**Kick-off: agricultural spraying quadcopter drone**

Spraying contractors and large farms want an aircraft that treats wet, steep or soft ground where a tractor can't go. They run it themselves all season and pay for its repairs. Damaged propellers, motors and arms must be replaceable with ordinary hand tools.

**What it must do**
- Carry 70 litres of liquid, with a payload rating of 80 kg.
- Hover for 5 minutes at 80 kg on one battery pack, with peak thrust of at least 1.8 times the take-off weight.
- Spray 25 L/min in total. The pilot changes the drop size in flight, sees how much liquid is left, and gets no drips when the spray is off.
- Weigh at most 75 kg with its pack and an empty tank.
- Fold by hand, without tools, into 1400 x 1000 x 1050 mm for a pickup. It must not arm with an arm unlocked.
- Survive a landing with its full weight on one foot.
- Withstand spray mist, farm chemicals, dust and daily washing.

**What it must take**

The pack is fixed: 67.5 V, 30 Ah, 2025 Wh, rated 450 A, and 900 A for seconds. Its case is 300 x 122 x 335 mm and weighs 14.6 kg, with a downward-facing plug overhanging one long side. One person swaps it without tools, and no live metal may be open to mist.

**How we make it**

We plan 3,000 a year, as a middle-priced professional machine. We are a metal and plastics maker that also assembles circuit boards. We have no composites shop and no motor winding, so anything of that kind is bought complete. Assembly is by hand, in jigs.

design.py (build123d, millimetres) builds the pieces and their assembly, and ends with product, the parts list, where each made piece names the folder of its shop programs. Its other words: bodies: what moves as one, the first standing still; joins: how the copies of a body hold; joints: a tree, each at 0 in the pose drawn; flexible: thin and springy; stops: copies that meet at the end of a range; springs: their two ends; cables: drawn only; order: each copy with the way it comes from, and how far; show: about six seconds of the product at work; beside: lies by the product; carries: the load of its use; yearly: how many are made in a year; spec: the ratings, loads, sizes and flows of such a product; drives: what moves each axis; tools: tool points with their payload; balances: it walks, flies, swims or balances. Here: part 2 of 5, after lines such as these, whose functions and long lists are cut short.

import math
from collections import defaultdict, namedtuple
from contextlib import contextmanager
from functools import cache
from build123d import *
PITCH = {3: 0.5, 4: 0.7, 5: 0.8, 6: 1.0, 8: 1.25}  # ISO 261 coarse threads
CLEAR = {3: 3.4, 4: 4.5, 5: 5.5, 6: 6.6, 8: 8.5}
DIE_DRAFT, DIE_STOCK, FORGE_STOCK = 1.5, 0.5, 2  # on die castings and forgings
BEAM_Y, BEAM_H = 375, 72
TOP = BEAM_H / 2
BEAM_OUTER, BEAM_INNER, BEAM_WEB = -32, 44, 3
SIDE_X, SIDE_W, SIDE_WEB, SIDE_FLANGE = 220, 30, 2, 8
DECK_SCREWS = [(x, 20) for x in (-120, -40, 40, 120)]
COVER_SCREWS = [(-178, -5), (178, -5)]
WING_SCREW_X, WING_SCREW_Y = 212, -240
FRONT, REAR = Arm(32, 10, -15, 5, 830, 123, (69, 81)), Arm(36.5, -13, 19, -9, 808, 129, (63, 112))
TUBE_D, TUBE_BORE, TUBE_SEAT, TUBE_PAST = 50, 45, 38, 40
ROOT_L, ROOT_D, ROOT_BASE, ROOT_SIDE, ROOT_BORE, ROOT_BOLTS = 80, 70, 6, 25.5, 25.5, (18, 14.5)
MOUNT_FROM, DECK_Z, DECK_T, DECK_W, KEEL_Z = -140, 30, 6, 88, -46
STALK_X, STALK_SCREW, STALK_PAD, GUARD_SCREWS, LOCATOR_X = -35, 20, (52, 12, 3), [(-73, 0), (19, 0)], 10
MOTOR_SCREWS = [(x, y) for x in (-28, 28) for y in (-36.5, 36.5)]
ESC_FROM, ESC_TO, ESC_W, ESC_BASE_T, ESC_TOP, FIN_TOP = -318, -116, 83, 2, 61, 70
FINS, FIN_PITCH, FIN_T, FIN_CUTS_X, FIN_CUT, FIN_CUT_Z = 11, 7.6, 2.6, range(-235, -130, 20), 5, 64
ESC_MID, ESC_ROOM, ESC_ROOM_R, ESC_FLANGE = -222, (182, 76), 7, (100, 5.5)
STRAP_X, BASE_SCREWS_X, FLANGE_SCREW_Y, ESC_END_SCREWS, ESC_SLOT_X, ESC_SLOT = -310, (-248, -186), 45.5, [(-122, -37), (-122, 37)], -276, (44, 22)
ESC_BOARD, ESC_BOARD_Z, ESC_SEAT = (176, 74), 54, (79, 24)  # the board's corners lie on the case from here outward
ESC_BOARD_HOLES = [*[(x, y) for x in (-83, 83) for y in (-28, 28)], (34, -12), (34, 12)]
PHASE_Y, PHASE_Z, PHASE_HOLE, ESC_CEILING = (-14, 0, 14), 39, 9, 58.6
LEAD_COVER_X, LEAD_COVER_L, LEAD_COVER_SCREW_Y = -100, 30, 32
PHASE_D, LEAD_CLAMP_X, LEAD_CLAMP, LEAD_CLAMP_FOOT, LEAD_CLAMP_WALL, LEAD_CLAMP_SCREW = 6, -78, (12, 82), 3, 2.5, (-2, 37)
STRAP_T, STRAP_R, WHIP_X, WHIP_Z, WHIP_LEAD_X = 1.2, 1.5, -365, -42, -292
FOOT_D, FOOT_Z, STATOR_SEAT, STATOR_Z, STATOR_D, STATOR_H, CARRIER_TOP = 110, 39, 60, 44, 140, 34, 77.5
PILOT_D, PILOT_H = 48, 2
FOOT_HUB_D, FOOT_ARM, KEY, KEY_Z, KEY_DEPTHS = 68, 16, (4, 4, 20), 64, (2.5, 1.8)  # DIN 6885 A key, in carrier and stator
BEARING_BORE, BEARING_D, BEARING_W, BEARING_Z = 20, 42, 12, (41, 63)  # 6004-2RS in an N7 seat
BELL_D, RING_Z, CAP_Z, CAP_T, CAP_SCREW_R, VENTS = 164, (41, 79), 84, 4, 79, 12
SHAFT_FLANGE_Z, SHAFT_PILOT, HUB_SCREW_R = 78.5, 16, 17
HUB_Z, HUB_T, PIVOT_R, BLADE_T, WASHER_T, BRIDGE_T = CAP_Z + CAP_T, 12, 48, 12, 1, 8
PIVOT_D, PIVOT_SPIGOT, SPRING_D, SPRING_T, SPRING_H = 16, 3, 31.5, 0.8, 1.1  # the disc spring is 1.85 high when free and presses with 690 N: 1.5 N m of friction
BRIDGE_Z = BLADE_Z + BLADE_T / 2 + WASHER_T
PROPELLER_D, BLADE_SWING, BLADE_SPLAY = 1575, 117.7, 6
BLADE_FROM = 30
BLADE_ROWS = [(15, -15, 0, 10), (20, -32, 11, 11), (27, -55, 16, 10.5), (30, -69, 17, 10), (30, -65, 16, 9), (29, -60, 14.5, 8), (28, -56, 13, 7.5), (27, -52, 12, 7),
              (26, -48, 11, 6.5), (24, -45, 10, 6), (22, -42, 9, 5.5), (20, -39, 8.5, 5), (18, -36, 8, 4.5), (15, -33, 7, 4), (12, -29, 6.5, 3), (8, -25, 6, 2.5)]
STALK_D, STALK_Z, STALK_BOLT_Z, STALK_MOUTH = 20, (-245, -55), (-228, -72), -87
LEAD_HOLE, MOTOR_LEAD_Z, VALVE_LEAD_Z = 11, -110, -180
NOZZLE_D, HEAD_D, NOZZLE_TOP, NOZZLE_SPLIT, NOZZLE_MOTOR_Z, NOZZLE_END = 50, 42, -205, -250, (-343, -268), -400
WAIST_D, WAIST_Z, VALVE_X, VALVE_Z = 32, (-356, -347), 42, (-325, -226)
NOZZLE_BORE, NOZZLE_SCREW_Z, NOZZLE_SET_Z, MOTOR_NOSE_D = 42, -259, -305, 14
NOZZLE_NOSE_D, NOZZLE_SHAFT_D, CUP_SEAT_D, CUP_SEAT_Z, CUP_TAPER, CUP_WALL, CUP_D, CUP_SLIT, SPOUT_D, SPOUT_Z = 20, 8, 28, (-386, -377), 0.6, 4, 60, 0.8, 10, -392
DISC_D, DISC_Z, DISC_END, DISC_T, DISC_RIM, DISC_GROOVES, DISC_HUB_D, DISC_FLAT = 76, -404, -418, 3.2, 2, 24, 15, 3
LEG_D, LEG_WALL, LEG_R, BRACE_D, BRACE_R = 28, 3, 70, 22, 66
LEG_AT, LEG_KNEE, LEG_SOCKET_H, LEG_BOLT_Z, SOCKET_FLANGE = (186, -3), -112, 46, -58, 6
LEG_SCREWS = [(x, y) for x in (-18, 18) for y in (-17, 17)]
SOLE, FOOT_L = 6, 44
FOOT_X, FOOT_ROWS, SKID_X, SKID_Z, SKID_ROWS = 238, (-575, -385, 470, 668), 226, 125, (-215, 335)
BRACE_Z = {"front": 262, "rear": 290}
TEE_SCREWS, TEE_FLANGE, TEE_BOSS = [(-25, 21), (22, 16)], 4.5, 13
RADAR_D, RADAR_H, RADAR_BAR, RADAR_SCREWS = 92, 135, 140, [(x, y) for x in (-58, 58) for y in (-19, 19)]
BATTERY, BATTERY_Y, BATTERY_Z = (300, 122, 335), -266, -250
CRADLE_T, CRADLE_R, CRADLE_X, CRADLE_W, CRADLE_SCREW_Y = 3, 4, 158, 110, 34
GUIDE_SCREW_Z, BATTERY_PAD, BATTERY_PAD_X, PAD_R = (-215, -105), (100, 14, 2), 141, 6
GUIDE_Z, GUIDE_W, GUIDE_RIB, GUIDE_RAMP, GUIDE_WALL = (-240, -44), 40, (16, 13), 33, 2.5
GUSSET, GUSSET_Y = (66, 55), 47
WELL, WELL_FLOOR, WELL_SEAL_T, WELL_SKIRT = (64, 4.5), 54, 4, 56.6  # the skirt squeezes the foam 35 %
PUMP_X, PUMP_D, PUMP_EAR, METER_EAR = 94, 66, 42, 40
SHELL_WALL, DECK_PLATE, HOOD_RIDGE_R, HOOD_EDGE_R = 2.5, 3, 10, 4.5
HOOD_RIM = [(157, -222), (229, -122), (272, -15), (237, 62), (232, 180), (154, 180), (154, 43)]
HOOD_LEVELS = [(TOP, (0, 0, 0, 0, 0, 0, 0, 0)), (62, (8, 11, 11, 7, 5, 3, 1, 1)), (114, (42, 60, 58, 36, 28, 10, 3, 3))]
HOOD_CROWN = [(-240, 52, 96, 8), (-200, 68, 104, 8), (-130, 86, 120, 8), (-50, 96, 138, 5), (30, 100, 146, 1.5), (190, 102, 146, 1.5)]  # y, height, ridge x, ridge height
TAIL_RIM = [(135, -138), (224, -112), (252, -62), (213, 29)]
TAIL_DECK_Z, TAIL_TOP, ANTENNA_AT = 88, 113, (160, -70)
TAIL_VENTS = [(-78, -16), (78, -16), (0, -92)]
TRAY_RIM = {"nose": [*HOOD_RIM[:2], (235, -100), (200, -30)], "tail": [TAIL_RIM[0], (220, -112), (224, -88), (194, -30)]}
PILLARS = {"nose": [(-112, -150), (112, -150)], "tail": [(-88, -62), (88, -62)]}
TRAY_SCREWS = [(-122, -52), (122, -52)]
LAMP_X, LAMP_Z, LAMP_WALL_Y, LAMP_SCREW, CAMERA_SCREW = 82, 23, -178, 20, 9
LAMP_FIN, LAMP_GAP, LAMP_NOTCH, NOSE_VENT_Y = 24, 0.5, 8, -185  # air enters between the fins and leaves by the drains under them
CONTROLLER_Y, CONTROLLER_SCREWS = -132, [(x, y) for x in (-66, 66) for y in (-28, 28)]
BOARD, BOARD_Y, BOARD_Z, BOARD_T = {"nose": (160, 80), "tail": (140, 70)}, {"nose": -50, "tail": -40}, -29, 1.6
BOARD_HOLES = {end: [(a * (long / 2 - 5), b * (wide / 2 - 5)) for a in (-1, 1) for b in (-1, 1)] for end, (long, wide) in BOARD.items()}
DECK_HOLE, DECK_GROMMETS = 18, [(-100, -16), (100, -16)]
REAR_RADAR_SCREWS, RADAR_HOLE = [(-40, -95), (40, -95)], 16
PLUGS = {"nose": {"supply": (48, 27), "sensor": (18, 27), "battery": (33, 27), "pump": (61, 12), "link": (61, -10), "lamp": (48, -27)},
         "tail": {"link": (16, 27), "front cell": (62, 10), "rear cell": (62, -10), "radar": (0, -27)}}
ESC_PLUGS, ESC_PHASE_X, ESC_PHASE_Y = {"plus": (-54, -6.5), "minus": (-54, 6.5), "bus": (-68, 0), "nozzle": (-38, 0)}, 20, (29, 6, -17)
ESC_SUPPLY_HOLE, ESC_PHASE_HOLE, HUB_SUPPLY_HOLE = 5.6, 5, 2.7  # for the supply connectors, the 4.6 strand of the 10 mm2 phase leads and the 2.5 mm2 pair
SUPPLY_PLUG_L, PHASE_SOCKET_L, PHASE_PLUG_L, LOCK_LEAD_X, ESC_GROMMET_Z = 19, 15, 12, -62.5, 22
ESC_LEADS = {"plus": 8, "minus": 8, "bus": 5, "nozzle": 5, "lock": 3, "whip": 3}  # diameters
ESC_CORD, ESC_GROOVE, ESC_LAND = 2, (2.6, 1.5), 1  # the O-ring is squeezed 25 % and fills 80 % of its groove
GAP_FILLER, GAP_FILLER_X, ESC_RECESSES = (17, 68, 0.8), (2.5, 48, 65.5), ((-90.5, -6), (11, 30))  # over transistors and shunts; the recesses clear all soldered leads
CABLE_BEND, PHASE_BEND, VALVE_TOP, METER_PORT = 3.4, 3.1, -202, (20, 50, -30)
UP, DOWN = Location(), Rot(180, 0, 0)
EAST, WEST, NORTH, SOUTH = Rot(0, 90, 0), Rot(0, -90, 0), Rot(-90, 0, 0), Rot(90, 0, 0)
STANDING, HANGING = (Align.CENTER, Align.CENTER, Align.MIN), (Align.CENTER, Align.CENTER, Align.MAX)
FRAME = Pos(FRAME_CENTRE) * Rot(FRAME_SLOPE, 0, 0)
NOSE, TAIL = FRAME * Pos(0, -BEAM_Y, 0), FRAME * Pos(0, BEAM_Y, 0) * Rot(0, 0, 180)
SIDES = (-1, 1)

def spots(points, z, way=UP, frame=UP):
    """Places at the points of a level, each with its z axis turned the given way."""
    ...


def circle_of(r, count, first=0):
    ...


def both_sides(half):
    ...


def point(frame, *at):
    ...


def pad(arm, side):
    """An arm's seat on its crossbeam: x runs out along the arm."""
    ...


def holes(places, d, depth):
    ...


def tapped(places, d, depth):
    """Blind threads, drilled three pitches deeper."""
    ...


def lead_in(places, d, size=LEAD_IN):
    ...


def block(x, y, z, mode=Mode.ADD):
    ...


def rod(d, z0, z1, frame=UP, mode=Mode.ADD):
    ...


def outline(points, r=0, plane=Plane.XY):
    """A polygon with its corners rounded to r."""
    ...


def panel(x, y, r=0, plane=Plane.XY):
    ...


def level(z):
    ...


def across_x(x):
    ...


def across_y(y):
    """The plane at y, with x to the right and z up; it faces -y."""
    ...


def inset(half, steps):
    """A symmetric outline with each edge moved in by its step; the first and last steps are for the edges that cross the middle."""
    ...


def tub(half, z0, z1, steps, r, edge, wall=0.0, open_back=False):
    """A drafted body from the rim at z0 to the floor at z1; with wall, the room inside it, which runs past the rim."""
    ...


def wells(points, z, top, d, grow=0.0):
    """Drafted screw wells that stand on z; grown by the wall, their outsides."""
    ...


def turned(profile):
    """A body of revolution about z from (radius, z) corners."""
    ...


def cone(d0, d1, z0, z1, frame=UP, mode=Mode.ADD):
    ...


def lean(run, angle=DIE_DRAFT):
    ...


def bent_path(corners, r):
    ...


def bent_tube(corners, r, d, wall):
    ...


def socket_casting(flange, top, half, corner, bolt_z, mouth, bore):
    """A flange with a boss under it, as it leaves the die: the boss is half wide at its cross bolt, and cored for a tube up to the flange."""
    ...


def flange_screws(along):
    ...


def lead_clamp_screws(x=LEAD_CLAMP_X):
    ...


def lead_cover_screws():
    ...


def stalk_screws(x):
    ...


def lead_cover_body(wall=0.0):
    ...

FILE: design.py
def lead_cover_notches():
    with BuildPart() as notches:
        for side, high in ((-1, 17), (1, 8)):
            extrude(outline(both_sides([(22, DECK_Z - 1), (19, DECK_Z + high)]), 0, across_x(side * (LEAD_COVER_L / 2 - 6))), side * 10)
    return notches.part


def lead_cover_wells(grow=0.0):
    return wells([(0, y) for _, y in lead_cover_screws()], DECK_Z + 2, 62, 7, grow)


def lead_cover_pockets():
    with BuildPart() as pockets:
        add(lead_cover_wells())
        for _, y in lead_cover_screws():
            rod(CLEAR[3], DECK_Z - 1, DECK_Z + 3, Pos(0, y))
    return pockets.part


def make_lead_cover():
    with BuildPart() as cover:
        add(lead_cover_body())
        add([lead_cover_body(2) - lead_cover_wells(2), lead_cover_pockets(), lead_cover_notches()], mode=Mode.SUBTRACT)
    return cover.part


def lead_clamp_body():
    long, wide = LEAD_CLAMP
    with BuildPart() as body:
        extrude(panel((-long / 2, long / 2), (-wide / 2, wide / 2), 2), LEAD_CLAMP_FOOT, taper=3)
        extrude(panel((-long / 2, long / 2), (-21, 21)), PHASE_D - 0.3 + LEAD_CLAMP_WALL, taper=3)
    return body.part


def lead_clamp_room():
    with BuildPart() as room:
        extrude(outline(both_sides([(18.5, -1), (18, PHASE_D - 0.3)]), 1, Plane.YZ), LEAD_CLAMP[0], both=True)
        for x, y in lead_clamp_screws(0):
            rod(CLEAR[3], -1, LEAD_CLAMP_FOOT + 1, Pos(x, y))
    return room.part


def make_lead_clamp():
    """It pinches the three phase leads on the deck where they pass under the bell, 5 below its rim, and roofs them there."""
    with BuildPart() as clamp:
        add(lead_clamp_body())
        add(lead_clamp_room(), mode=Mode.SUBTRACT)
    return clamp.part


def controller_room(grow=0.0):
    (long, wide) = ESC_ROOM
    return panel((ESC_MID - long / 2 - grow, ESC_MID + long / 2 + grow), (-wide / 2 - grow, wide / 2 + grow), ESC_ROOM_R + grow)


def controller_recess(x0, x1, step=0.0):
    """The room above the board from x0 to x1, clear of the seats at its corners and the bosses in its middle."""
    (long, wide), (x, y), r = ESC_ROOM, ESC_SEAT, 6.5
    with BuildSketch() as recess:
        add(panel((max(x0, -x), min(x1, x)), (0.5 - wide / 2, wide / 2 - 0.5), r))
        add(panel((x0, x1), (-y, y), r))
        with Locations(*ESC_BOARD_HOLES[4:]):
            Circle(3.5, mode=Mode.SUBTRACT)
        if step:
            offset(amount=-step)
    return Pos(ESC_MID, 0) * recess.face()


def controller_end_core():
    """What a slide forms in the case's outer end: a recess round the block for the phase sockets, and their holes."""
    y, low, deep = PHASE_Y[-1] + 7.5, DECK_Z + ESC_BASE_T + ESC_FLANGE[1] + 0.5, ESC_TO - ESC_MID - ESC_ROOM[0] / 2 - 4
    half = [(y, PHASE_Z + 7), (y, low), (y + 10, low), (y + 10, PHASE_Z + 9), (ESC_ROOM[1] / 2, PHASE_Z + 9), (ESC_ROOM[1] / 2, ESC_TOP - 3)]
    with BuildPart() as core:
        extrude(outline(both_sides(half), 1.5, across_x(ESC_TO)), -deep, taper=2.5)
        for y in PHASE_Y:
            cone(PHASE_HOLE - 1.6, PHASE_HOLE - 0.6, -PHASE_SOCKET_L - 2, 0, Pos(ESC_TO, y, PHASE_Z) * EAST)
    return core.part


def controller_hollow():
    """Room for the board, under a ceiling that comes down to the transistors; a groove for the O-ring round it; cored leads for two screws."""
    floor, seat, reach = DECK_Z + ESC_BASE_T, ESC_BOARD_Z + BOARD_T, ESC_ROOM[0] / 2 - 0.5
    with BuildPart() as hollow:
        extrude(level(floor) * controller_room(), seat - floor, taper=1)
        extrude(level(seat) * controller_recess(-reach, reach), GAP_FILLER[2])
        for span in ESC_RECESSES:
            extrude(level(seat + GAP_FILLER[2]) * controller_recess(*span, 0.3), ESC_CEILING - seat - GAP_FILLER[2], taper=3)
        with BuildPart():
            extrude(level(floor) * controller_room(ESC_LAND + ESC_GROOVE[0] + 0.07), ESC_GROOVE[1], taper=5)
            extrude(level(floor) * controller_room(ESC_LAND - 0.07), ESC_GROOVE[1], taper=-5, mode=Mode.SUBTRACT)
        for x, y in ESC_END_SCREWS:
            cone(3.2, 2.6, floor, floor + 9, Pos(x, y))
    return hollow.part


def controller_casting():
    """A finned heat sink, hollow from below."""
    floor, high = DECK_Z + ESC_BASE_T, FIN_TOP - ESC_TOP
    with BuildPart() as fins:
        for k in range(FINS):
            y = (k - FINS // 2) * FIN_PITCH
            extrude(panel((ESC_FROM + 1.5, ESC_TO - 1.5), (y - FIN_T / 2, y + FIN_T / 2), 0, level(ESC_TOP)), high, taper=2)
        for x in FIN_CUTS_X:
            extrude(panel((x - FIN_CUT / 2, x + FIN_CUT / 2), (-DECK_W, DECK_W), 0, level(FIN_CUT_Z)), high, taper=-3, mode=Mode.SUBTRACT)
    with BuildPart() as case:
        for wide, top in ((ESC_FLANGE[0], floor + ESC_FLANGE[1]), (ESC_W, ESC_TOP)):
            extrude(panel((ESC_FROM, ESC_TO), (-wide / 2, wide / 2), 3, level(floor)), top - floor, taper=1)
        fillet(case.faces().sort_by(Axis.Z)[-1].edges(), 0.8)
        add(fins.part)
        for x, y in ESC_BOARD_HOLES:
            cone(10, 9, ESC_TOP - 1, FIN_CUT_Z + 0.5, Pos(ESC_MID + x, y))
        add([controller_hollow(), controller_end_core()], mode=Mode.SUBTRACT)
    return case.part


def make_controller_case():
    floor = DECK_Z + ESC_BASE_T
    with BuildPart() as case:
        add(controller_casting())
        tapped(spots(ESC_BOARD_HOLES, ESC_BOARD_Z + BOARD_T, DOWN, Pos(ESC_MID, 0, 0)), 3, 5.5)
        tapped(spots(ESC_END_SCREWS, floor, DOWN), 4, 10)
        holes(spots(flange_screws([STRAP_X, *BASE_SCREWS_X]), floor, DOWN), 4, ESC_FLANGE[1])
        holes([Pos(ESC_TO, y, PHASE_Z) * EAST for y in PHASE_Y], PHASE_HOLE, PHASE_SOCKET_L + 3)
    return case.part


def make_controller_base():
    with BuildPart() as base:
        with BuildSketch(level(DECK_Z)):
            add(panel((ESC_FROM, ESC_TO), (-ESC_FLANGE[0] / 2, ESC_FLANGE[0] / 2), 2))
            with Locations((ESC_SLOT_X, 0)):
                SlotOverall(*ESC_SLOT, mode=Mode.SUBTRACT)
        extrude(amount=ESC_BASE_T)
        holes(spots(ESC_END_SCREWS + flange_screws([STRAP_X, *BASE_SCREWS_X]), DECK_Z + ESC_BASE_T), CLEAR[4], ESC_BASE_T)
    return base.part


def make_controller_seal():  # as it lies in its groove
    path = controller_room(ESC_LAND + ESC_GROOVE[0] / 2).outer_wire().moved(Pos(-ESC_MID, 0))
    with BuildPart() as seal:
        with BuildSketch(Plane(path @ 0, z_dir=path % 0)):
            Circle(ESC_CORD / 2)
        sweep(path=path)
    return seal.part


def make_controller_grommet():
    """Slit to each hole, it is laid round the finished leads. It grips them and lines the slot in the tube; a membrane shuts an unused hole."""
    top = DECK_Z + ESC_BASE_T
    with BuildPart() as grommet:
        for grow, z0, z1 in ((0.3, ESC_GROMMET_Z, top), (3, top, top + 1)):
            with BuildSketch(Pos(ESC_SLOT_X, 0, z0)):
                SlotOverall(ESC_SLOT[0] + grow, ESC_SLOT[1] + grow)
            extrude(amount=z1 - z0)
        for name, (x, y) in (ESC_PLUGS | {"lock": (LOCK_LEAD_X, 0)}).items():
            rod(ESC_LEADS[name], ESC_GROMMET_Z, top + 1, Pos(ESC_MID + x, -y), Mode.SUBTRACT)
    return grommet.part


def make_supply_connector():  # socket and plug as one
    with BuildPart() as connector:
        rod(ESC_SUPPLY_HOLE - 0.1, 0, BOARD_T)
        rod(10, BOARD_T, BOARD_T + SUPPLY_PLUG_L)
    return connector.part


def make_phase_socket():
    with BuildPart() as socket:
        rod(PHASE_HOLE + 0.09, -PHASE_SOCKET_L, 0)
        rod(PHASE_HOLE + 2, 0, 1)
        rod(6, 3 - PHASE_SOCKET_L, 1, mode=Mode.SUBTRACT)
    return socket.part


def make_phase_plug():  # on the motor's lead
    with BuildPart() as plug:
        rod(6.04, 4 - PHASE_SOCKET_L, 1)
        chamfer(plug.edges().sort_by(Axis.Z)[0], 0.6)
        rod(PHASE_HOLE, 1, PHASE_PLUG_L)
    return plug.part


def controller_saddle_section():
    with BuildSketch() as section:
        add(panel((-18, 18), (18, DECK_Z)))
        Circle(TUBE_D / 2, mode=Mode.SUBTRACT)
    return section.face()


def make_controller_saddle():
    with BuildPart() as saddle:
        extrude(across_x(ESC_FROM) * controller_saddle_section(), 82)
        with BuildSketch(Pos(ESC_SLOT_X, 0, 0)):
            SlotOverall(*ESC_SLOT)
        extrude(amount=DECK_Z, mode=Mode.SUBTRACT)
    return saddle.part


def make_controller_strap():
    r, top, foot = TUBE_D / 2, DECK_Z, ESC_FLANGE[0] / 2
    with BuildPart() as strap:
        with BuildSketch(Plane.YZ):
            with BuildLine():
                for side in SIDES:
                    FilletPolyline((side * r, 0), (side * r, top), (side * foot, top), radius=STRAP_R + STRAP_T)
                    FilletPolyline((side * (r + STRAP_T), 0), (side * (r + STRAP_T), top - STRAP_T), (side * foot, top - STRAP_T), radius=STRAP_R)
                    Line((side * foot, top), (side * foot, top - STRAP_T))
                CenterArc((0, 0), r, 180, 180)
                CenterArc((0, 0), r + STRAP_T, 180, 180)
            make_face()
        extrude(amount=7, both=True)
        holes(spots([(0, side * FLANGE_SCREW_Y) for side in SIDES], top), CLEAR[4], STRAP_T)
    return strap.part


def bare_board(size, points):
    with BuildPart() as board:
        extrude(panel((-size[0] / 2, size[0] / 2), (-size[1] / 2, size[1] / 2), 3), BOARD_T)
        holes(spots(points, BOARD_T), 3.2, BOARD_T)
    return board.part


def make_controller_board():
    with BuildPart() as board:
        add(bare_board(ESC_BOARD, ESC_BOARD_HOLES))
        holes(spots([ESC_PLUGS["plus"], ESC_PLUGS["minus"]], BOARD_T), ESC_SUPPLY_HOLE, BOARD_T)
        holes(spots([(ESC_PHASE_X, y) for y in ESC_PHASE_Y], BOARD_T), ESC_PHASE_HOLE, BOARD_T)
    return board.part


def make_gap_filler():
    """A paste that flows out as the board is screwed down, and cures there: it needs no pressure. Three strips pass the bridge's 90 W to the finned case with a drop of 6 K."""
    with BuildPart() as filler:
        Box(*GAP_FILLER, align=STANDING)
    return filler.part


def make_hub_board():
    x, y = PLUGS["nose"]["supply"]
    with BuildPart() as board:
        add(bare_board(BOARD["nose"], BOARD_HOLES["nose"]))
        holes(spots([(-x, y), (x, y)], BOARD_T), HUB_SUPPLY_HOLE, BOARD_T)
    return board.part


def make_weighing_board():
    return bare_board(BOARD["tail"], BOARD_HOLES["tail"])


# ---------------------------------------------------------------- motor and propeller
def stator_carrier_profile():
    seat, bore, lip, low = STATOR_SEAT / 2 - 0.02, BEARING_D / 2, BEARING_Z[1] + BEARING_W, DECK_Z - PILOT_H
    outside = [(PILOT_D / 2 - 0.55, low), (PILOT_D / 2 - 0.05, low + 0.5), (PILOT_D / 2 - 0.05, DECK_Z), (FOOT_D / 2, DECK_Z), (FOOT_D / 2, FOOT_Z), (FOOT_HUB_D / 2, FOOT_Z), (FOOT_HUB_D / 2, STATOR_Z),
               (seat, STATOR_Z), (seat, CARRIER_TOP - 1), (seat - 0.5, CARRIER_TOP)]
    groove = [(bore, BEARING_Z[0]), (bore + 1.25, BEARING_Z[0]), (bore + 1.25, BEARING_Z[0] - 1.85), (bore, BEARING_Z[0] - 1.85)]  # DIN 472 ring
    return [*outside, (bore - 2.5, CARRIER_TOP), (bore - 2.5, lip), (bore, lip), *groove, (bore, low + 0.8), (bore + 0.8, low)]


KEY_SEAT = Pos(STATOR_SEAT / 2 - KEY_DEPTHS[0], 0, KEY_Z) * EAST


def make_stator_key():
    with BuildPart() as key:
        with BuildSketch():
            SlotOverall(KEY[2], KEY[0])
        extrude(amount=KEY[1])
    return key.part


def make_stator_carrier():
    """The stator slides on with retaining compound and a key, so that nothing closes the bearings' seats."""
    with BuildPart() as carrier:
        add(turned(stator_carrier_profile()))
        with BuildSketch(level(DECK_Z)) as waste:
            Circle(FOOT_D)
            Circle(FOOT_HUB_D / 2, mode=Mode.SUBTRACT)
            for x, y in MOTOR_SCREWS[:2]:
                SlotCenterToCenter(2 * math.hypot(x, y), FOOT_ARM, rotation=math.degrees(math.atan2(y, x)), mode=Mode.SUBTRACT)
            fillet(waste.vertices().filter_by(lambda v: abs(math.hypot(v.X, v.Y) - FOOT_HUB_D / 2) < 0.01 and abs(v.Y) > 1), 8.5)
        extrude(amount=FOOT_Z - DECK_Z, mode=Mode.SUBTRACT)
        holes(spots(MOTOR_SCREWS, FOOT_Z), 6, FOOT_Z - DECK_Z)
        add(KEY_SEAT * make_stator_key(), mode=Mode.SUBTRACT)
    return carrier.part


def rotor_shaft_profile():
    r, end, shoulder, top = BEARING_BORE / 2, BEARING_Z[0] + 0.5, BEARING_Z[1] + BEARING_W, HUB_Z + 5
    pilot = SHAFT_PILOT / 2 - 0.02
    return [(0, end), (r - 0.8, end), (r, end + 0.8), (r, shoulder), (13, shoulder), (13, SHAFT_FLANGE_Z), (23, SHAFT_FLANGE_Z), (23, CAP_Z), (pilot, CAP_Z), (pilot, top - 0.8), (pilot - 0.8, top), (0, top)]


def hub_screws():
    return circle_of(HUB_SCREW_R, 4, 45)


def make_rotor_shaft():
    with BuildPart() as shaft:
        add(turned(rotor_shaft_profile()))
        holes(spots(hub_screws(), CAP_Z), 5, CAP_Z - SHAFT_FLANGE_Z)
        tapped([Pos(0, 0, BEARING_Z[0] + 0.5) * DOWN], 6, 15)
    return shaft.part


def ring(outside, bore, high):
    with BuildPart() as part:
        rod(outside, 0, high)
        rod(bore, 0, high, mode=Mode.SUBTRACT)
    return part.part


SPACER_H = BEARING_Z[1] - BEARING_Z[0] - BEARING_W
INNER_SPACER, OUTER_SPACER = (26, BEARING_BORE + 0.2, SPACER_H), (BEARING_D - 0.2, 37, SPACER_H)
SHAFT_WASHER, BLADE_SLEEVE = (26, CLEAR[6], 4), (PIVOT_D - 0.03, 8.2, BRIDGE_Z - HUB_Z - HUB_T + 2 * PIVOT_SPIGOT)


def make_inner_spacer():
    return ring(*INNER_SPACER)


def make_outer_spacer():
    return ring(*OUTER_SPACER)


def make_shaft_washer():
    return ring(*SHAFT_WASHER)


def make_blade_sleeve():
    """Let into hub and clamp, it carries the blade's pull; the screw only clamps."""
    return ring(*BLADE_SLEEVE)


def make_blade_spring():  # as it is fitted
    bore, rim = PIVOT_D / 2 + 0.15, SPRING_D / 2
    return turned([(bore, SPRING_H - SPRING_T), (rim, 0), (rim, SPRING_T), (bore, SPRING_H)])


def rotor_cap_profile():
    r, spigot = BELL_D / 2, CAP_SCREW_R - 3.05
    return [(SHAFT_PILOT / 2, CAP_Z), (spigot - 3, CAP_Z), (spigot - 3, RING_Z[1] - 1.2), (spigot, RING_Z[1] - 1.2), (spigot, RING_Z[1]), (r, RING_Z[1]), (r, HUB_Z - 1), (r - 1, HUB_Z), (SHAFT_PILOT / 2, HUB_Z)]


def cap_screws():
    return circle_of(CAP_SCREW_R, 6, 180 / VENTS)


def make_rotor_cap():
    """The notches in its rim pump cooling air out of the motor."""
    with BuildPart() as cap:
        add(turned(rotor_cap_profile()))
        with Locations((0, 0, CAP_Z)):
            with PolarLocations(CAP_SCREW_R, VENTS):
                Box(24, 26, 10, align=HANGING, mode=Mode.SUBTRACT)
        holes(spots(hub_screws(), HUB_Z), CLEAR[5], CAP_T)
        holes(spots(cap_screws(), HUB_Z), CLEAR[3], HUB_Z - RING_Z[1])
    return cap.part


def make_magnet_ring():
    with BuildPart() as magnets:
        rod(BELL_D, *RING_Z)
        rod(2 * CAP_SCREW_R - 6, *RING_Z, mode=Mode.SUBTRACT)
        with Locations((0, 0, STATOR_Z - 0.5)):
            with PolarLocations(STATOR_D / 2 + 0.7, 42):
                Box(6, 8.6, STATOR_H - 0.2, align=(Align.MIN, Align.CENTER, Align.MIN))
        holes(spots(cap_screws(), RING_Z[1]), 3, 9)
    return magnets.part


def make_stator():  # 36 slots
    with BuildPart() as stator:
        with BuildSketch(level(STATOR_Z)):
            Circle(STATOR_D / 2)
            Circle(STATOR_SEAT / 2, mode=Mode.SUBTRACT)
            with PolarLocations(STATOR_D / 2, 36):
                Rectangle(5, 2.5, mode=Mode.SUBTRACT)
            Rectangle(STATOR_SEAT / 2 + KEY_DEPTHS[1], KEY[0] + 0.02, align=(Align.MIN, Align.CENTER), mode=Mode.SUBTRACT)
            with PolarLocations(42, 8, 22.5):
                RectangleRounded(13, 22, 4, mode=Mode.SUBTRACT)
        extrude(amount=STATOR_H)
        add(turned([(56, STATOR_Z - 4), (66, STATOR_Z - 4), (66, STATOR_Z + STATOR_H + 4), (56, STATOR_Z + STATOR_H + 4)]))
    return stator.part


def pivots():
    return [(PIVOT_R, 0), (-PIVOT_R, 0)]


def make_propeller_hub():
    with BuildPart() as hub:
        with BuildSketch(level(HUB_Z)) as plan:
            SlotCenterToCenter(2 * PIVOT_R, 38)
            Circle(24)
            fillet(plan.vertices().filter_by(lambda v: 1 < abs(v.X) < 20), 10)
        extrude(amount=HUB_T)
        rod(47, HUB_Z, BRIDGE_Z - 0.2)
        holes([Pos(0, 0, BRIDGE_Z)], SHAFT_PILOT, BRIDGE_Z - HUB_Z)
        holes(spots(hub_screws(), BRIDGE_Z), 9.5, BRIDGE_Z - SHAFT_FLANGE_Z - 20)
        holes(spots(hub_screws(), BRIDGE_Z), CLEAR[5], BRIDGE_Z - HUB_Z)
        holes(spots(pivots(), HUB_Z + HUB_T), 8, HUB_T)
        holes(spots(pivots(), HUB_Z + HUB_T), PIVOT_D, PIVOT_SPIGOT)
        lead_in(spots(pivots(), HUB_Z + HUB_T) + [Pos(0, 0, BRIDGE_Z - 0.2)], PIVOT_D)
    return hub.part


def make_blade_clamp():
    with BuildPart() as bridge:
        with BuildSketch(level(BRIDGE_Z)) as plan:
            Rectangle(2 * PIVOT_R, 24)
            with Locations(*pivots()):
                Circle(21)
            fillet(plan.vertices().filter_by(lambda v: abs(abs(v.Y) - 12) < 0.01), 10)
        extrude(amount=BRIDGE_T)
        holes(spots(pivots(), BRIDGE_Z + BRIDGE_T), CLEAR[8], BRIDGE_T)
        holes(spots(pivots(), BRIDGE_Z, DOWN), PIVOT_D, PIVOT_SPIGOT)
        lead_in(spots(pivots(), BRIDGE_Z, DOWN), PIVOT_D)
    return bridge.part


def airfoil(x, lead, trail, pitch, thick, hand):
    turn = math.radians(pitch)
    def at(share, height):
        y, z = lead + (trail - lead) * share, height * thick
        return Vector(x, hand * (y * math.cos(turn) - z * math.sin(turn)), y * math.sin(turn) + z * math.cos(turn))
    skin = [(1, 0.05), (0.7, 0.42), (0.35, 0.6), (0.1, 0.42), (0, 0), (0.1, -0.3), (0.35, -0.4), (0.7, -0.25), (1, -0.05)]
    points = [at(*p) for p in skin]
    return Face(Wire([Edge.make_spline(points, parameters=list(range(len(points)))), Edge.make_line(points[-1], points[0])]))


def blade(hand):
    """About its pivot; hand 1 turns anticlockwise seen from above."""
    with BuildPart() as part:
        step = (PROPELLER_D / 2 - PIVOT_R - BLADE_FROM) / (len(BLADE_ROWS) - 1)
        loft([airfoil(BLADE_FROM + k * step, *row, hand) for k, row in enumerate(BLADE_ROWS)])
        with BuildSketch():
            Circle(21)
            add(panel((0, 44), (-19, 19), 6))
        extrude(amount=BLADE_T / 2, both=True)
        holes([Pos(0, 0, BLADE_T / 2)], PIVOT_D + 0.05, BLADE_T)
    return part.part


def make_ccw_blade():
    return blade(1)


def make_cw_blade():
    return blade(-1)


# ---------------------------------------------------------------- nozzle
def stalk_socket_casting():
    top = KEEL_Z - STALK_PAD[2]
    with BuildPart() as socket:
        add(socket_casting((28, 15), top, 13, 9, STALK_BOLT_Z[1], STALK_MOUTH, STALK_D + 0.2))
        with BuildSketch(level(top)):
            SlotOverall(*STALK_PAD[:2])
        extrude(amount=STALK_PAD[2], taper=DIE_DRAFT)
    return socket.part


def make_stalk_socket():
    """Its pad goes through the guard and bears on the keel."""
    with BuildPart() as socket:
        add(stalk_socket_casting())
        holes([Pos(0, 0, STALK_MOUTH) * DOWN], STALK_D + 0.2, STALK_Z[1] - STALK_MOUTH)
        lead_in([Pos(0, 0, STALK_MOUTH) * DOWN], STALK_D + 0.2)
        holes(spots(stalk_screws(0), KEEL_Z), CLEAR[5], STALK_PAD[2] + SOCKET_FLANGE)
        holes([Pos(0, 14, STALK_BOLT_Z[1]) * NORTH], CLEAR[4], 28)
    return socket.part


def make_stalk():
    with BuildPart() as stalk:
        rod(STALK_D, *STALK_Z)
        rod(STALK_D - 4, *STALK_Z, mode=Mode.SUBTRACT)
        holes([Pos(0, STALK_D / 2, STALK_BOLT_Z[1]) * NORTH, Pos(STALK_D / 2, 0, STALK_BOLT_Z[0]) * EAST], CLEAR[4], STALK_D)
        holes([Pos(STALK_D / 2, 0, z) * EAST for z in (MOTOR_LEAD_Z, VALVE_LEAD_Z)], LEAD_HOLE, 7)
    return stalk.part


def make_stalk_grommet():  # as it sits in the stalk's wall
    with BuildPart() as grommet:
        rod(LEAD_HOLE + 3, 0, STALK_D, EAST)
        rod(STALK_D, -10, 10, mode=Mode.SUBTRACT)
        rod(LEAD_HOLE + 0.3, 0, STALK_D, EAST)
        rod(STALK_D + 1.6, -10, 10, mode=Mode.INTERSECT)
        rod(STALK_D - 5, -10, 10, mode=Mode.SUBTRACT)
        rod(LEAD_HOLE - 2, 0, STALK_D, EAST, Mode.SUBTRACT)
    return grommet.part


def nozzle_head_profile():
    r, spigot, bore, end = HEAD_D / 2, NOZZLE_BORE / 2, STALK_D / 2 + 0.1, NOZZLE_MOTOR_Z[1]
    flare = [(NOZZLE_D / 2, NOZZLE_SPLIT), (NOZZLE_D / 2, NOZZLE_SPLIT + 3), (r, NOZZLE_SPLIT + 12)]
    return [(7, end), (spigot - 0.8, end), (spigot, end + 0.8), (spigot, NOZZLE_SPLIT), *flare, (r, NOZZLE_TOP - 14), (r - 8, NOZZLE_TOP), (bore + 0.5, NOZZLE_TOP), (bore, NOZZLE_TOP - 0.5), (bore, STALK_Z[0]), (7, STALK_Z[0])]


def nozzle_screws(r, z=NOZZLE_SCREW_Z):
    return [Pos(0, 0, z) * way * Pos(0, 0, r) for way in (NORTH, SOUTH)]


def cup_screws(r):
    return nozzle_screws(r, sum(CUP_SEAT_Z) / 2)


def make_nozzle_head():
    with BuildPart() as head:
        add(turned(nozzle_head_profile()))
        bolt = [Pos(-HEAD_D / 2, 0, STALK_BOLT_Z[0]) * WEST]
        holes(bolt, CLEAR[4], HEAD_D)
        holes(bolt, 8, 4)
        holes(nozzle_screws(NOZZLE_BORE / 2), 3, 16)
    return head.part


def nozzle_housing_profile():
    """It is drawn in to a waist under its motor."""
    r, bore, neck, floor = NOZZLE_D / 2, NOZZLE_BORE / 2 + 0.1, MOTOR_NOSE_D / 2 + 0.25, NOZZLE_MOTOR_Z[0]
    (low, high), nose, seat, waist = CUP_SEAT_Z, NOZZLE_NOSE_D / 2, CUP_SEAT_D / 2 + 0.04, WAIST_D / 2
    outside = [(nose, NOZZLE_END), (nose, low), (seat - 0.6, low), (seat - lean(high - low - 1, CUP_TAPER), low + 1), (seat, high), (waist, high), (waist, WAIST_Z[0]), (r, WAIST_Z[1]), (r, NOZZLE_SPLIT)]
    return [(neck, NOZZLE_END), *outside, (bore + 0.5, NOZZLE_SPLIT), (bore, NOZZLE_SPLIT - 0.5), (bore, floor), (neck, floor)]


def make_nozzle_housing():
    with BuildPart() as housing:
        add(turned(nozzle_housing_profile()))
        holes(nozzle_screws(NOZZLE_D / 2), CLEAR[3], 5)
        holes([Pos(0, NOZZLE_D / 2, NOZZLE_SET_Z) * NORTH], 4, 5)
        holes(cup_screws(CUP_SEAT_D / 2 + 0.04), 3, 9)
    return housing.part


def feed_cup_profile():
    r, seat, slit, top, rim = CUP_SEAT_D / 2 + CUP_WALL, CUP_SEAT_D / 2, NOZZLE_NOSE_D / 2 + CUP_SLIT, CUP_SEAT_Z[1], DISC_Z + 2.5
    return [(slit, rim), (CUP_D / 2, rim), (CUP_D / 2, rim + 1.5), (r + 0.2, rim + 3), (r - 0.1, top), (seat, top), (seat - lean(top - rim - 3, CUP_TAPER), rim + 3), (slit, rim + 3)]


def make_feed_cup():
    """The valve's spout fills its ring; a slit round the housing's nose lays the liquid evenly on the disc's middle, at 4 m/s, and its rim roofs the disc."""
    with BuildPart() as cup:
        add(turned(feed_cup_profile()))
        holes(cup_screws(CUP_SEAT_D / 2 + CUP_WALL), CLEAR[3], 8)
        holes([Pos(CUP_SEAT_D / 2 + CUP_WALL + 1, 0, SPOUT_Z) * EAST], SPOUT_D, 8)
    return cup.part


def spray_disc_bore():
    """It is narrowest at the top, where it centres the disc."""
    r, grow = NOZZLE_SHAFT_D / 2 + 0.03, lean(DISC_Z - DISC_END, 0.6)
    with BuildPart() as bore:
        cone(2 * (r + grow), 2 * r, DISC_END, DISC_Z)
        split(bisect_by=Plane(Pos(0, DISC_FLAT + 0.03, DISC_Z) * Rot(0.6, 0, 0) * SOUTH))
    return bore.part


def make_spray_disc():
    """Its grooves throw the liquid off in fine threads; the shaft's flat drives it."""
    r, hub, low = DISC_D / 2, DISC_HUB_D / 2, DISC_Z - DISC_T
    with BuildPart() as disc:
        add(turned([(0, DISC_END), (hub - 0.3, DISC_END), (hub, low - 1), (hub + 1, low), (r - 12, low), (r, DISC_Z - DISC_RIM), (r, DISC_Z), (0, DISC_Z)]))
        with BuildSketch(level(DISC_Z)):
            with PolarLocations(r - 8, DISC_GROOVES, 180 / DISC_GROOVES):
                SlotCenterToCenter(26, 2)
        extrude(amount=-0.8, mode=Mode.SUBTRACT)
        add(spray_disc_bore(), mode=Mode.SUBTRACT)
    return disc.part


def make_nozzle_motor():
    with BuildPart() as motor:
        rod(NOZZLE_BORE, *NOZZLE_MOTOR_Z)
        rod(MOTOR_NOSE_D, NOZZLE_END, NOZZLE_MOTOR_Z[0])
        rod(NOZZLE_SHAFT_D + 0.1, NOZZLE_END, NOZZLE_MOTOR_Z[0] + 8, mode=Mode.SUBTRACT)
        rod(24.6, NOZZLE_MOTOR_Z[0] + 8, NOZZLE_MOTOR_Z[1] - 8, mode=Mode.SUBTRACT)
    return motor.part


def make_nozzle_rotor():
    with BuildPart() as rotor:
        rod(NOZZLE_SHAFT_D - 0.02, DISC_END + 0.2, NOZZLE_MOTOR_Z[0] + 9)
        rod(24, NOZZLE_MOTOR_Z[0] + 8.05, NOZZLE_MOTOR_Z[1] - 8.05)
        rod(MOTOR_NOSE_D, DISC_Z, DISC_Z + 3)  # slinger
        block((-3, 3), (DISC_FLAT, NOZZLE_SHAFT_D), (DISC_END, DISC_Z), Mode.SUBTRACT)
        holes([Pos(0, 0, DISC_END) * DOWN], 4, 10)
    return rotor.part

def make_nozzle_valve():
    with BuildPart() as valve:
        block((12, VALVE_X), (-9, 9), (STALK_BOLT_Z[0] - 9, STALK_BOLT_Z[0] + 8))
        rod(HEAD_D, NOZZLE_SPLIT, NOZZLE_TOP, mode=Mode.SUBTRACT)
        for d, z0, z1 in ((24, *VALVE_Z), (10, VALVE_Z[1], VALVE_TOP), (16, VALVE_TOP - 12, VALVE_TOP - 1), (18, VALVE_Z[0] - 12, VALVE_Z[0])):
            rod(d, z0, z1, Pos(VALVE_X, 0))
        add(bent_tube([Vector(VALVE_X, 0, VALVE_Z[0] - 11), Vector(VALVE_X, 0, SPOUT_Z), Vector(CUP_SEAT_D / 2, 0, SPOUT_Z)], 15, SPOUT_D + 0.06, 1.25))
        holes([Pos(HEAD_D / 2 - 1, 0, STALK_BOLT_Z[0]) * WEST], 4, 12)
    return valve.part


# ---------------------------------------------------------------- landing gear
def leg_corners(side):
    """The corners of a landing frame's centre line, from the front socket to the rear one."""
    x, y, low = LEG_AT[0], LEG_AT[1] - BEAM_Y, SOLE + LEG_D / 2
    front = [point(FRAME, x, y, z) for z in (-TOP - 6, LEG_KNEE)]
    rear = [point(FRAME, x, -y, z) for z in (LEG_KNEE, -TOP - 6)]
    feet, skid = [Vector(FOOT_X, y, low) for y in FOOT_ROWS], [Vector(SKID_X, y, SKID_Z) for y in SKID_ROWS]
    return [Vector(side * p.X, p.Y, p.Z) for p in (*front, *feet[:2], *skid, *feet[2:], *rear)]


def leg_bolts(side):
    return [beam * Pos(way * side * LEG_AT[0], LEG_AT[1], LEG_BOLT_Z) * NORTH for beam, way in ((NOSE, 1), (TAIL, -1))]


def landing_frame(side):
    with BuildPart() as frame:
        add(bent_tube(leg_corners(side), LEG_R, LEG_D, LEG_WALL))
        holes([p * Pos(0, 0, LEG_D / 2) for p in leg_bolts(side)], CLEAR[6], LEG_D)
    return frame.part


def make_left_landing_frame():
    return landing_frame(-1)


def make_right_landing_frame():
    return landing_frame(1)


def leg_socket_casting():
    return socket_casting((25, 24), 0, 18, 15.5, LEG_BOLT_Z + TOP, -LEG_SOCKET_H, LEG_D + 0.3)


def make_leg_socket():
    with BuildPart() as socket:
        add(leg_socket_casting())
        holes([Pos(0, 0, -LEG_SOCKET_H) * DOWN], LEG_D + 0.3, LEG_SOCKET_H - SOCKET_FLANGE)
        lead_in([Pos(0, 0, -LEG_SOCKET_H) * DOWN], LEG_D + 0.3)
        holes(spots(LEG_SCREWS, 0), CLEAR[5], SOCKET_FLANGE)
        holes([Pos(0, 19, LEG_BOLT_Z + TOP) * NORTH], CLEAR[6], 38)
    return socket.part


def tee_place(end, side):
    """On a leg: y runs down the leg, -x into the cross tube."""
    corners = leg_corners(side)
    knee, foot = corners[1:3] if end == "front" else corners[-2:-4:-1]
    down = (foot - knee).normalized()
    out = (Vector(side, 0, 0) - down * (side * down.X)).normalized()
    return Location(Plane(knee + down * ((BRACE_Z[end] - knee.Z) / down.Z), x_dir=out, z_dir=out.cross(down)))


def brace_corners(end):
    left, right = ([point(tee_place(end, side), -x, 0, 0) for x in (LEG_D / 2 + 0.5, 75)] for side in SIDES)
    return [*left, *right[::-1]]


def make_front_cross_tube():
    return bent_tube(brace_corners("front"), BRACE_R, BRACE_D, 1.5)


def make_rear_cross_tube():
    return bent_tube(brace_corners("rear"), BRACE_R, BRACE_D, 1.5)


def tee_tubes(grow):
    with BuildPart() as tubes:
        rod(LEG_D + 2 * grow, -40, 40, NORTH)
        rod(BRACE_D + 2 * grow, 0, 64, WEST)
    return tubes.part


def tee_pilots(z):
    """Each half takes the other's two screws."""
    return [Pos(x, -y, z) for x, y in TEE_SCREWS]


def tee_body():
    with BuildPart() as body:
        add(tee_tubes(3))
        extrude(outline([(-10, -31), (-28, -28), (-50, -10), (-50, 10), (-28, 28), (-10, 31)], 4), TEE_FLANGE, taper=2)
        extrude(outline([(10, -27), (28, -22), (28, 22), (10, 27)], 4), TEE_FLANGE, taper=2)
        with Locations(*tee_pilots(0)):
            Cone(4.6, 4.3, TEE_BOSS, align=STANDING)
        loft([panel((-54 + k, 40), (-33 + k, 33 - k), 0, level(z)) for z, k in ((0.5, 0), (20, 1))], mode=Mode.INTERSECT)
    return body.part


def tee_holes():
    with BuildPart() as pins:
        for (x, y), pilot in zip(TEE_SCREWS, tee_pilots(0)):
            rod(CLEAR[4], 0, TEE_FLANGE + 1, Pos(x, y))
            with Locations(pilot):
                Cone(1.75, 1.55, TEE_BOSS + 1, align=STANDING)
    return pins.part


def make_tee_half():
    with BuildPart() as half:
        add(tee_body())
        add([tee_tubes(0), tee_holes()], mode=Mode.SUBTRACT)
    return half.part


def foot_pad_section():
    with BuildSketch() as section:
        Circle(LEG_D / 2 + 4)
        add(outline(both_sides([(12, -LEG_D / 2 - SOLE), (17, -4)]), 2))
        Circle(LEG_D / 2, mode=Mode.SUBTRACT)
        add(outline(both_sides([(8, 0), (16, 24)])), mode=Mode.SUBTRACT)
    return section.face()


def make_foot_pad():
    with BuildPart() as foot:
        extrude(foot_pad_section(), FOOT_L / 2, both=True)
    return foot.part


def foot_places(side):
    """The middle of each straight that lies on the floor."""
    flats = [e for e in bent_path(leg_corners(side), LEG_R).edges().filter_by(GeomType.LINE) if e.center().Z < SOLE + LEG_D]
    return [Pos(e.center()) * SOUTH for e in flats]


def toe_place(side):
    """On the front bend of a landing frame: z along the tube, y forward."""
    bend = min(bent_path(leg_corners(side), LEG_R).edges().filter_by(GeomType.CIRCLE), key=lambda e: e.center().Y)
    at, along = bend.position_at(0.3), bend.tangent_at(0.3)
    return Location(Plane(at, x_dir=(at - bend.arc_center).cross(along), z_dir=along))


TOE_T = 6


def make_toe_step():
    with BuildPart() as step:
        with BuildSketch(level(-TOE_T / 2)):
            add(outline(both_sides([(17, 0), (39, 20), (27, 62)]), 4))
            add(outline(both_sides([(26, 26), (18, 52)]), 4), mode=Mode.SUBTRACT)
            Circle(LEG_D / 2 + 0.1, mode=Mode.SUBTRACT)
        extrude(amount=TOE_T)
    return step.part


def radar_clamp_section():
    with BuildSketch() as section:
        Circle(BRACE_D / 2 + 3)
        Rectangle(50, 9)
        Circle(BRACE_D / 2, mode=Mode.SUBTRACT)
        add(panel((-30, 30), (-20, 0.5)), mode=Mode.SUBTRACT)
    return section.face()


def make_radar_clamp():
    with BuildPart() as clamp:
        extrude(Plane.YZ * radar_clamp_section(), RADAR_BAR / 2, both=True)
        holes(spots(RADAR_SCREWS, 4.5), CLEAR[4], 4)
    return clamp.part


def make_nose_radar():
    with BuildPart() as radar:
        rod(RADAR_D, -RADAR_H - 18, -18)
        fillet(radar.edges().sort_by(Axis.Z)[0], 16)
        extrude(panel((-RADAR_BAR / 2, RADAR_BAR / 2), (-25, 25), 5, level(-0.5)), -19)
        rod(BRACE_D, -RADAR_BAR, RADAR_BAR, EAST, Mode.SUBTRACT)
        holes(spots(RADAR_SCREWS, -0.5), 4, 12)
    return radar.part


# ---------------------------------------------------------------- covers, trays and decks
def hood_crown(wall):
    """All under the hood's top: a crowned middle between two ridges."""
    sections = []
    for y, high, ridge, rise in HOOD_CROWN:
        half = [(ridge - 18, high), (ridge - 5, high + rise), (ridge + 7, high + rise), (320, high + rise - 14)]
        right, left = ([Vector(side * x, y, z - 1.06 * wall) for x, z in half] + [Vector(side * 320, y, 0)] for side in (1, -1))
        run = [*right, *left[::-1]]
        face = Face(Wire([Edge.make_three_point_arc(left[0], (0, y, high + 3 - 1.06 * wall), right[0]), *(Edge.make_line(a, b) for a, b in zip(run, run[1:]))]))
        sections.append(face.fillet_2d(HOOD_RIDGE_R, [v for v in face.vertices() if abs(v.X) < half[-1][0] - 1]))
    with BuildPart() as crown:
        loft(sections)
    return crown.part


@cache
def hood_body(wall=0.0):
    (z0, low), (z1, mid), (z2, high) = HOOD_LEVELS
    slopes = [[(b - a) / (zb - za) for a, b in zip(*pair)] for pair, za, zb in (((low, mid), z0, z1), ((low, high), z0, z2), ((mid, high), z1, z2))]
    sections = [outline(inset(HOOD_RIM, [s + wall * math.hypot(1, k) for s, k in zip(steps, slope)]), 12, level(z - (z == TOP and wall > 0))) for (z, steps), slope in zip(HOOD_LEVELS, slopes)]
    with BuildPart() as body:
        loft(sections)
        add(hood_crown(wall), mode=Mode.INTERSECT)
        fillet(body.edges(Select.NEW), HOOD_EDGE_R - wall)
    return body.part


def hood_screws():
    return [*COVER_SCREWS, *PILLARS["nose"], *[(side * WING_SCREW_X, WING_SCREW_Y + BEAM_Y) for side in SIDES]]


def hood_arches():
    with BuildPart() as arches:
        for side in SIDES:
            rod(86, -10, ROOT_L, pad(FRONT, side) * EAST)
    return arches.part


def hood_window(wall=0.0):
    """A well for the battery's plug; grown by the wall, its skirt."""
    with BuildPart() as window:
        loft([panel((-WELL[0] - k, WELL[0] + k), (WELL[1] - k, 70), 6 + wall, level(z)) for z, k in ((TOP - 1, wall), (120, wall + 5))])
        if wall:
            split(bisect_by=level(WELL_SKIRT))
    return window.part


def hood_room():
    return cover_room(hood_body(SHELL_WALL), hood_screws()) - hood_window(SHELL_WALL)


def cover_pockets(screws):
    with BuildPart() as pockets:
        add(wells(screws, TOP + SHELL_WALL, 125, 9))
        for x, y in screws:
            rod(5, TOP - 2, TOP + SHELL_WALL + 1, Pos(x, y))
    return pockets.part


def cover_room(inside, screws):
    """The screw wells hang from the roof on fillets."""
    with BuildPart() as room:
        add(inside)
        add(wells(screws, TOP + SHELL_WALL, 125, 9, SHELL_WALL), mode=Mode.SUBTRACT)
        fillet(room.edges(Select.NEW).filter_by(lambda e: e.bounding_box().min.Z > TOP + 2 * SHELL_WALL), SHELL_WALL / 2)
    return room.part


def make_hood():
    with BuildPart() as hood:
        add(hood_body())
        for cut in (hood_room(), cover_pockets(hood_screws()), hood_window(), hood_arches()):
            add(cut, mode=Mode.SUBTRACT)
    return hood.part


@cache
def tail_body(wall=0.0):
    with BuildPart() as body:
        add(tub(TAIL_RIM, TOP, TAIL_DECK_Z, (14, 16, 34, 34, 16), 22, 12, wall))
        add(tub([(126, -128), (146, -30), (134, 22)], TOP + 14, TAIL_TOP, (16, 18, 18, 22), 18, 9, wall))
        fillet(body.edges(Select.NEW), 2 + wall)
    return body.part


def tail_screws():
    return [*COVER_SCREWS, *PILLARS["tail"]]


def antennas():
    return [(side * ANTENNA_AT[0], ANTENNA_AT[1]) for side in SIDES]


def tail_openings():
    with BuildPart() as openings:
        with BuildSketch(level(TAIL_TOP + 1)):
            with Locations(*TAIL_VENTS):
                SlotOverall(72, 12)
        extrude(amount=-SHELL_WALL - 2)
        for x, y in antennas():
            rod(12.4, TAIL_DECK_Z - SHELL_WALL - 1, TAIL_DECK_Z + 1, Pos(x, y))
    return openings.part


def make_tail_cover():
    with BuildPart() as cover:
        add(tail_body())
        for cut in (cover_room(tail_body(SHELL_WALL), tail_screws()), cover_pockets(tail_screws()), tail_openings()):
            add(cut, mode=Mode.SUBTRACT)
    return cover.part


VENT_FILTER = (80, 18, 0.6)  # it lets air pass and no water


def make_vent_filter():
    with BuildPart() as vent:
        with BuildSketch():
            SlotOverall(*VENT_FILTER[:2])
        extrude(amount=VENT_FILTER[2])
    return vent.part


TRAY_TOP, TRAY_FLOOR = TOP - 0.6, -TOP - DECK_PLATE - SHELL_WALL


@cache
def tray_body(end, wall=0.0):
    """Its walls end on a slant of 4 deg, 2 mm before the crossbeam at the rim."""
    with BuildPart() as body:
        add(tub(TRAY_RIM[end], TRAY_TOP, TRAY_FLOOR, (26, 30, 36, 33, 5) if end == "nose" else (14, 22, 36, 33, 5), 10, 6, wall, True))
        if not wall:
            split(bisect_by=Plane(Pos(0, BEAM_OUTER - 2, TRAY_TOP) * Rot(-4, 0, 0) * SOUTH))
    return body.part


def controller_seats():
    return [(x, y + CONTROLLER_Y) for x, y in CONTROLLER_SCREWS]


def tray_holes(end):
    with BuildPart() as pins:
        for d, points in ((4, PILLARS[end]), (3, TRAY_SCREWS) if end == "nose" else (4, REAR_RADAR_SCREWS)):
            for x, y in points:
                rod(CLEAR[d], TRAY_FLOOR - 1, TRAY_FLOOR + SHELL_WALL + 1, Pos(x, y))
        for x, y in controller_seats() if end == "nose" else [(0, REAR_RADAR_SCREWS[0][1])]:  # for screw tips and the radar's plug
            rod(8 if end == "nose" else RADAR_HOLE, TRAY_FLOOR - 1, TRAY_FLOOR + SHELL_WALL + 1, Pos(x, y))
        if end == "nose":
            with BuildSketch(*spots([(-LAMP_X, NOSE_VENT_Y), (LAMP_X, NOSE_VENT_Y)], TRAY_FLOOR - 1)):
                SlotOverall(56, 8)
            extrude(amount=SHELL_WALL + 2)
    return pins.part


def lamp_notches():
    with BuildPart() as notches:
        for x, half, fins in ((-LAMP_X, 29, LAMP_FIN + 1), (0, 16, 0), (LAMP_X, 29, LAMP_FIN + 1)):
            extrude(Pos(x, 0, 0) * outline(both_sides([(half, LAMP_Z - 12 - fins), (half + 2, TOP + 1)]), 0, across_y(-200)), 40)
    return notches.part


def tray(end):
    with BuildPart() as part:
        add(tray_body(end))
        add([tray_body(end, SHELL_WALL), tray_holes(end)], mode=Mode.SUBTRACT)
        if end == "nose":
            add(lamp_notches(), mode=Mode.SUBTRACT)
    return part.part


def make_nose_tray():
    return tray("nose")


def make_tail_tray():
    return tray("tail")


def board_posts(end):
    return [(x, y + BOARD_Y[end]) for x, y in BOARD_HOLES[end]]


def deck_holes(end):
    """Diameter: places. Holes of 3 are tapped, those of 4.2 take clinch standoffs."""
    tapped_holes = [*TRAY_SCREWS, *controller_seats()] if end == "nose" else []
    return {CLEAR[5]: DECK_SCREWS, CLEAR[4]: PILLARS[end] + (REAR_RADAR_SCREWS if end == "tail" else []), 4.2: board_posts(end), 3: tapped_holes, DECK_HOLE: DECK_GROMMETS, RADAR_HOLE: [(0, REAR_RADAR_SCREWS[0][1])] * (end == "tail")}


DECK_X, DECK_REACH, DECK_BEND = 138, {"nose": LAMP_WALL_Y + 2 * DECK_PLATE, "tail": -110}, 3


def lamp_screws():
    return [*[(side * LAMP_X + k * LAMP_SCREW, LAMP_Z) for side in SIDES for k in SIDES], *[(k * CAMERA_SCREW, LAMP_Z) for k in SIDES]]


def deck_plan(end):
    return outline(both_sides([(DECK_X - 22, DECK_REACH[end]), (DECK_X, DECK_REACH[end] + 14), (DECK_X, 34)]), 0, level(-TOP))


def deck(end):
    with BuildPart() as plate:
        extrude(deck_plan(end), -DECK_PLATE)
        if end == "nose":
            with BuildSketch(Plane.YZ):
                with Locations((DECK_REACH[end], -TOP + DECK_BEND)):
                    Circle(DECK_BEND + DECK_PLATE)
                    Circle(DECK_BEND, mode=Mode.SUBTRACT)
                    Rectangle(20, 20, align=Align.MAX, mode=Mode.INTERSECT)
                add(panel((LAMP_WALL_Y, LAMP_WALL_Y + DECK_PLATE), (-TOP + DECK_BEND, TOP - 3)))
            extrude(amount=DECK_X - 22, both=True)
            wall = LAMP_WALL_Y + DECK_PLATE
            holes([Pos(x, wall, z) * NORTH for x, z in lamp_screws()], CLEAR[3], DECK_PLATE)
            with BuildSketch(*[Pos(x, wall, TOP - 3) * NORTH for x in (-LAMP_X, 0, LAMP_X)]):  # the leads are laid in
                SlotCenterToCenter(2 * (TOP - 2 - LAMP_Z), LAMP_NOTCH, rotation=90)
            extrude(amount=-DECK_PLATE, mode=Mode.SUBTRACT)
        for d, points in deck_holes(end).items():
            if points:
                holes(spots(points, -TOP), d, DECK_PLATE)
    return plate.part


def make_nose_deck():
    return deck("nose")


def make_tail_deck():
    return deck("tail")


# ---------------------------------------------------------------- battery bay
def cradle_threads():
    return [*[(side * PUMP_X + k * PUMP_EAR, 0) for side in SIDES for k in SIDES], (0, -METER_EAR), (0, METER_EAR)]


CRADLE_WINDOW = ((26, 46), (-200, -95))


def make_battery_cradle():
    floor, top, t, r = BATTERY_Z, -TOP, CRADLE_T, CRADLE_R
    with BuildPart() as cradle:
        with BuildSketch(Plane.XZ) as section:
            add(outline(both_sides([(CRADLE_X + t, floor - t), (CRADLE_X + t, top - t), (SIDE_X + SIDE_W / 2, top - t), (SIDE_X + SIDE_W / 2, top), (CRADLE_X, top), (CRADLE_X, floor)])))
            for corner, radius in (((CRADLE_X + t, floor - t), r + t), ((CRADLE_X, top), r + t), ((CRADLE_X, floor), r), ((CRADLE_X + t, top - t), r)):
                fillet([v for v in section.vertices() if math.dist((abs(v.X), v.Y), corner) < 0.01], radius)
        extrude(amount=CRADLE_W / 2, both=True)
        for k in SIDES:
            extrude(panel(sorted(k * y for y in CRADLE_WINDOW[0]), CRADLE_WINDOW[1], 8, Plane.YZ), 200, both=True, mode=Mode.SUBTRACT)
        holes(spots([(side * SIDE_X, k * CRADLE_SCREW_Y) for side in SIDES for k in SIDES], top), CLEAR[5], t)
        holes([Pos(CRADLE_X + t, 0, z) * EAST for z in GUIDE_SCREW_Z], CLEAR[4], 2 * (CRADLE_X + t))
        holes(spots(cradle_threads(), floor), 3, t)
    return cradle.part


def make_cradle_gusset():
    """Between wall and flange: it keeps the pack's bounce above the rotors' speed."""
    with BuildPart() as gusset:
        extrude(outline([(6, 0), (GUSSET[0], 0), (GUSSET[0], -5), (5, -GUSSET[1]), (0, -GUSSET[1]), (0, -6)]), CRADLE_T)
    return gusset.part


def battery_guide_moulding():
    """x runs up the cradle's wall, z toward the pack. It is hollow from the back, with a boss for each screw."""
    (foot, top), (wide, high), half, wall, face = GUIDE_Z, GUIDE_RIB, GUIDE_W / 2, GUIDE_WALL, CRADLE_X - BATTERY[0] / 2 - 0.4
    knee, ramp = top - GUIDE_RAMP, Plane((top, 0, 1), z_dir=(high - 1, 0, GUIDE_RAMP))
    def rib(step, tip):
        return outline([(x, y) for y, x in both_sides([(wide / 2 - step, foot + 0.5 + step), (wide / 2 - step, knee - 6), (2, knee + tip)])], 1.5)
    with BuildPart() as room:
        for side in SIDES:
            extrude(panel((foot + wall, top - 10), sorted((side * wide / 2, side * (half - wall))), 2), face - wall, taper=1)
        extrude(rib(wall, 8), high - wall, taper=1)
        extrude(panel((knee - 10, top - 10), (wall - wide / 2, wide / 2 - wall), 2), face - wall, taper=1)
        split(bisect_by=ramp.offset(-wall), keep=Keep.BOTTOM)
        for x in GUIDE_SCREW_Z:
            cone(7.6, 8, 0, high, Pos(x, 0), Mode.SUBTRACT)
            extrude(panel((x - 0.8, x + 0.8), (-half, half)), high, taper=-1, mode=Mode.SUBTRACT)
    with BuildPart() as guide:
        extrude(panel(GUIDE_Z, (-half, half), 3), face, taper=1)
        extrude(rib(0, 15), high, taper=1)
        split(bisect_by=ramp, keep=Keep.BOTTOM)
        add(room.part, mode=Mode.SUBTRACT)
        holes(guide_screws(), 4 - PITCH[4], high)
    return guide.part


def guide_screws():
    return spots([(x, 0) for x in GUIDE_SCREW_Z], 0, DOWN)


def make_battery_guide():
    """Its ramp centres a pack that is lowered up to 6 mm aside, and the rib's point does so fore and aft."""
    with BuildPart() as guide:
        add(battery_guide_moulding())
        holes(guide_screws(), 4, GUIDE_RIB[1])
    return guide.part


def make_battery_pad():
    with BuildPart() as rubber:
        with BuildSketch():
            RectangleRounded(*BATTERY_PAD[:2], PAD_R)
        extrude(amount=BATTERY_PAD[2])
    return rubber.part
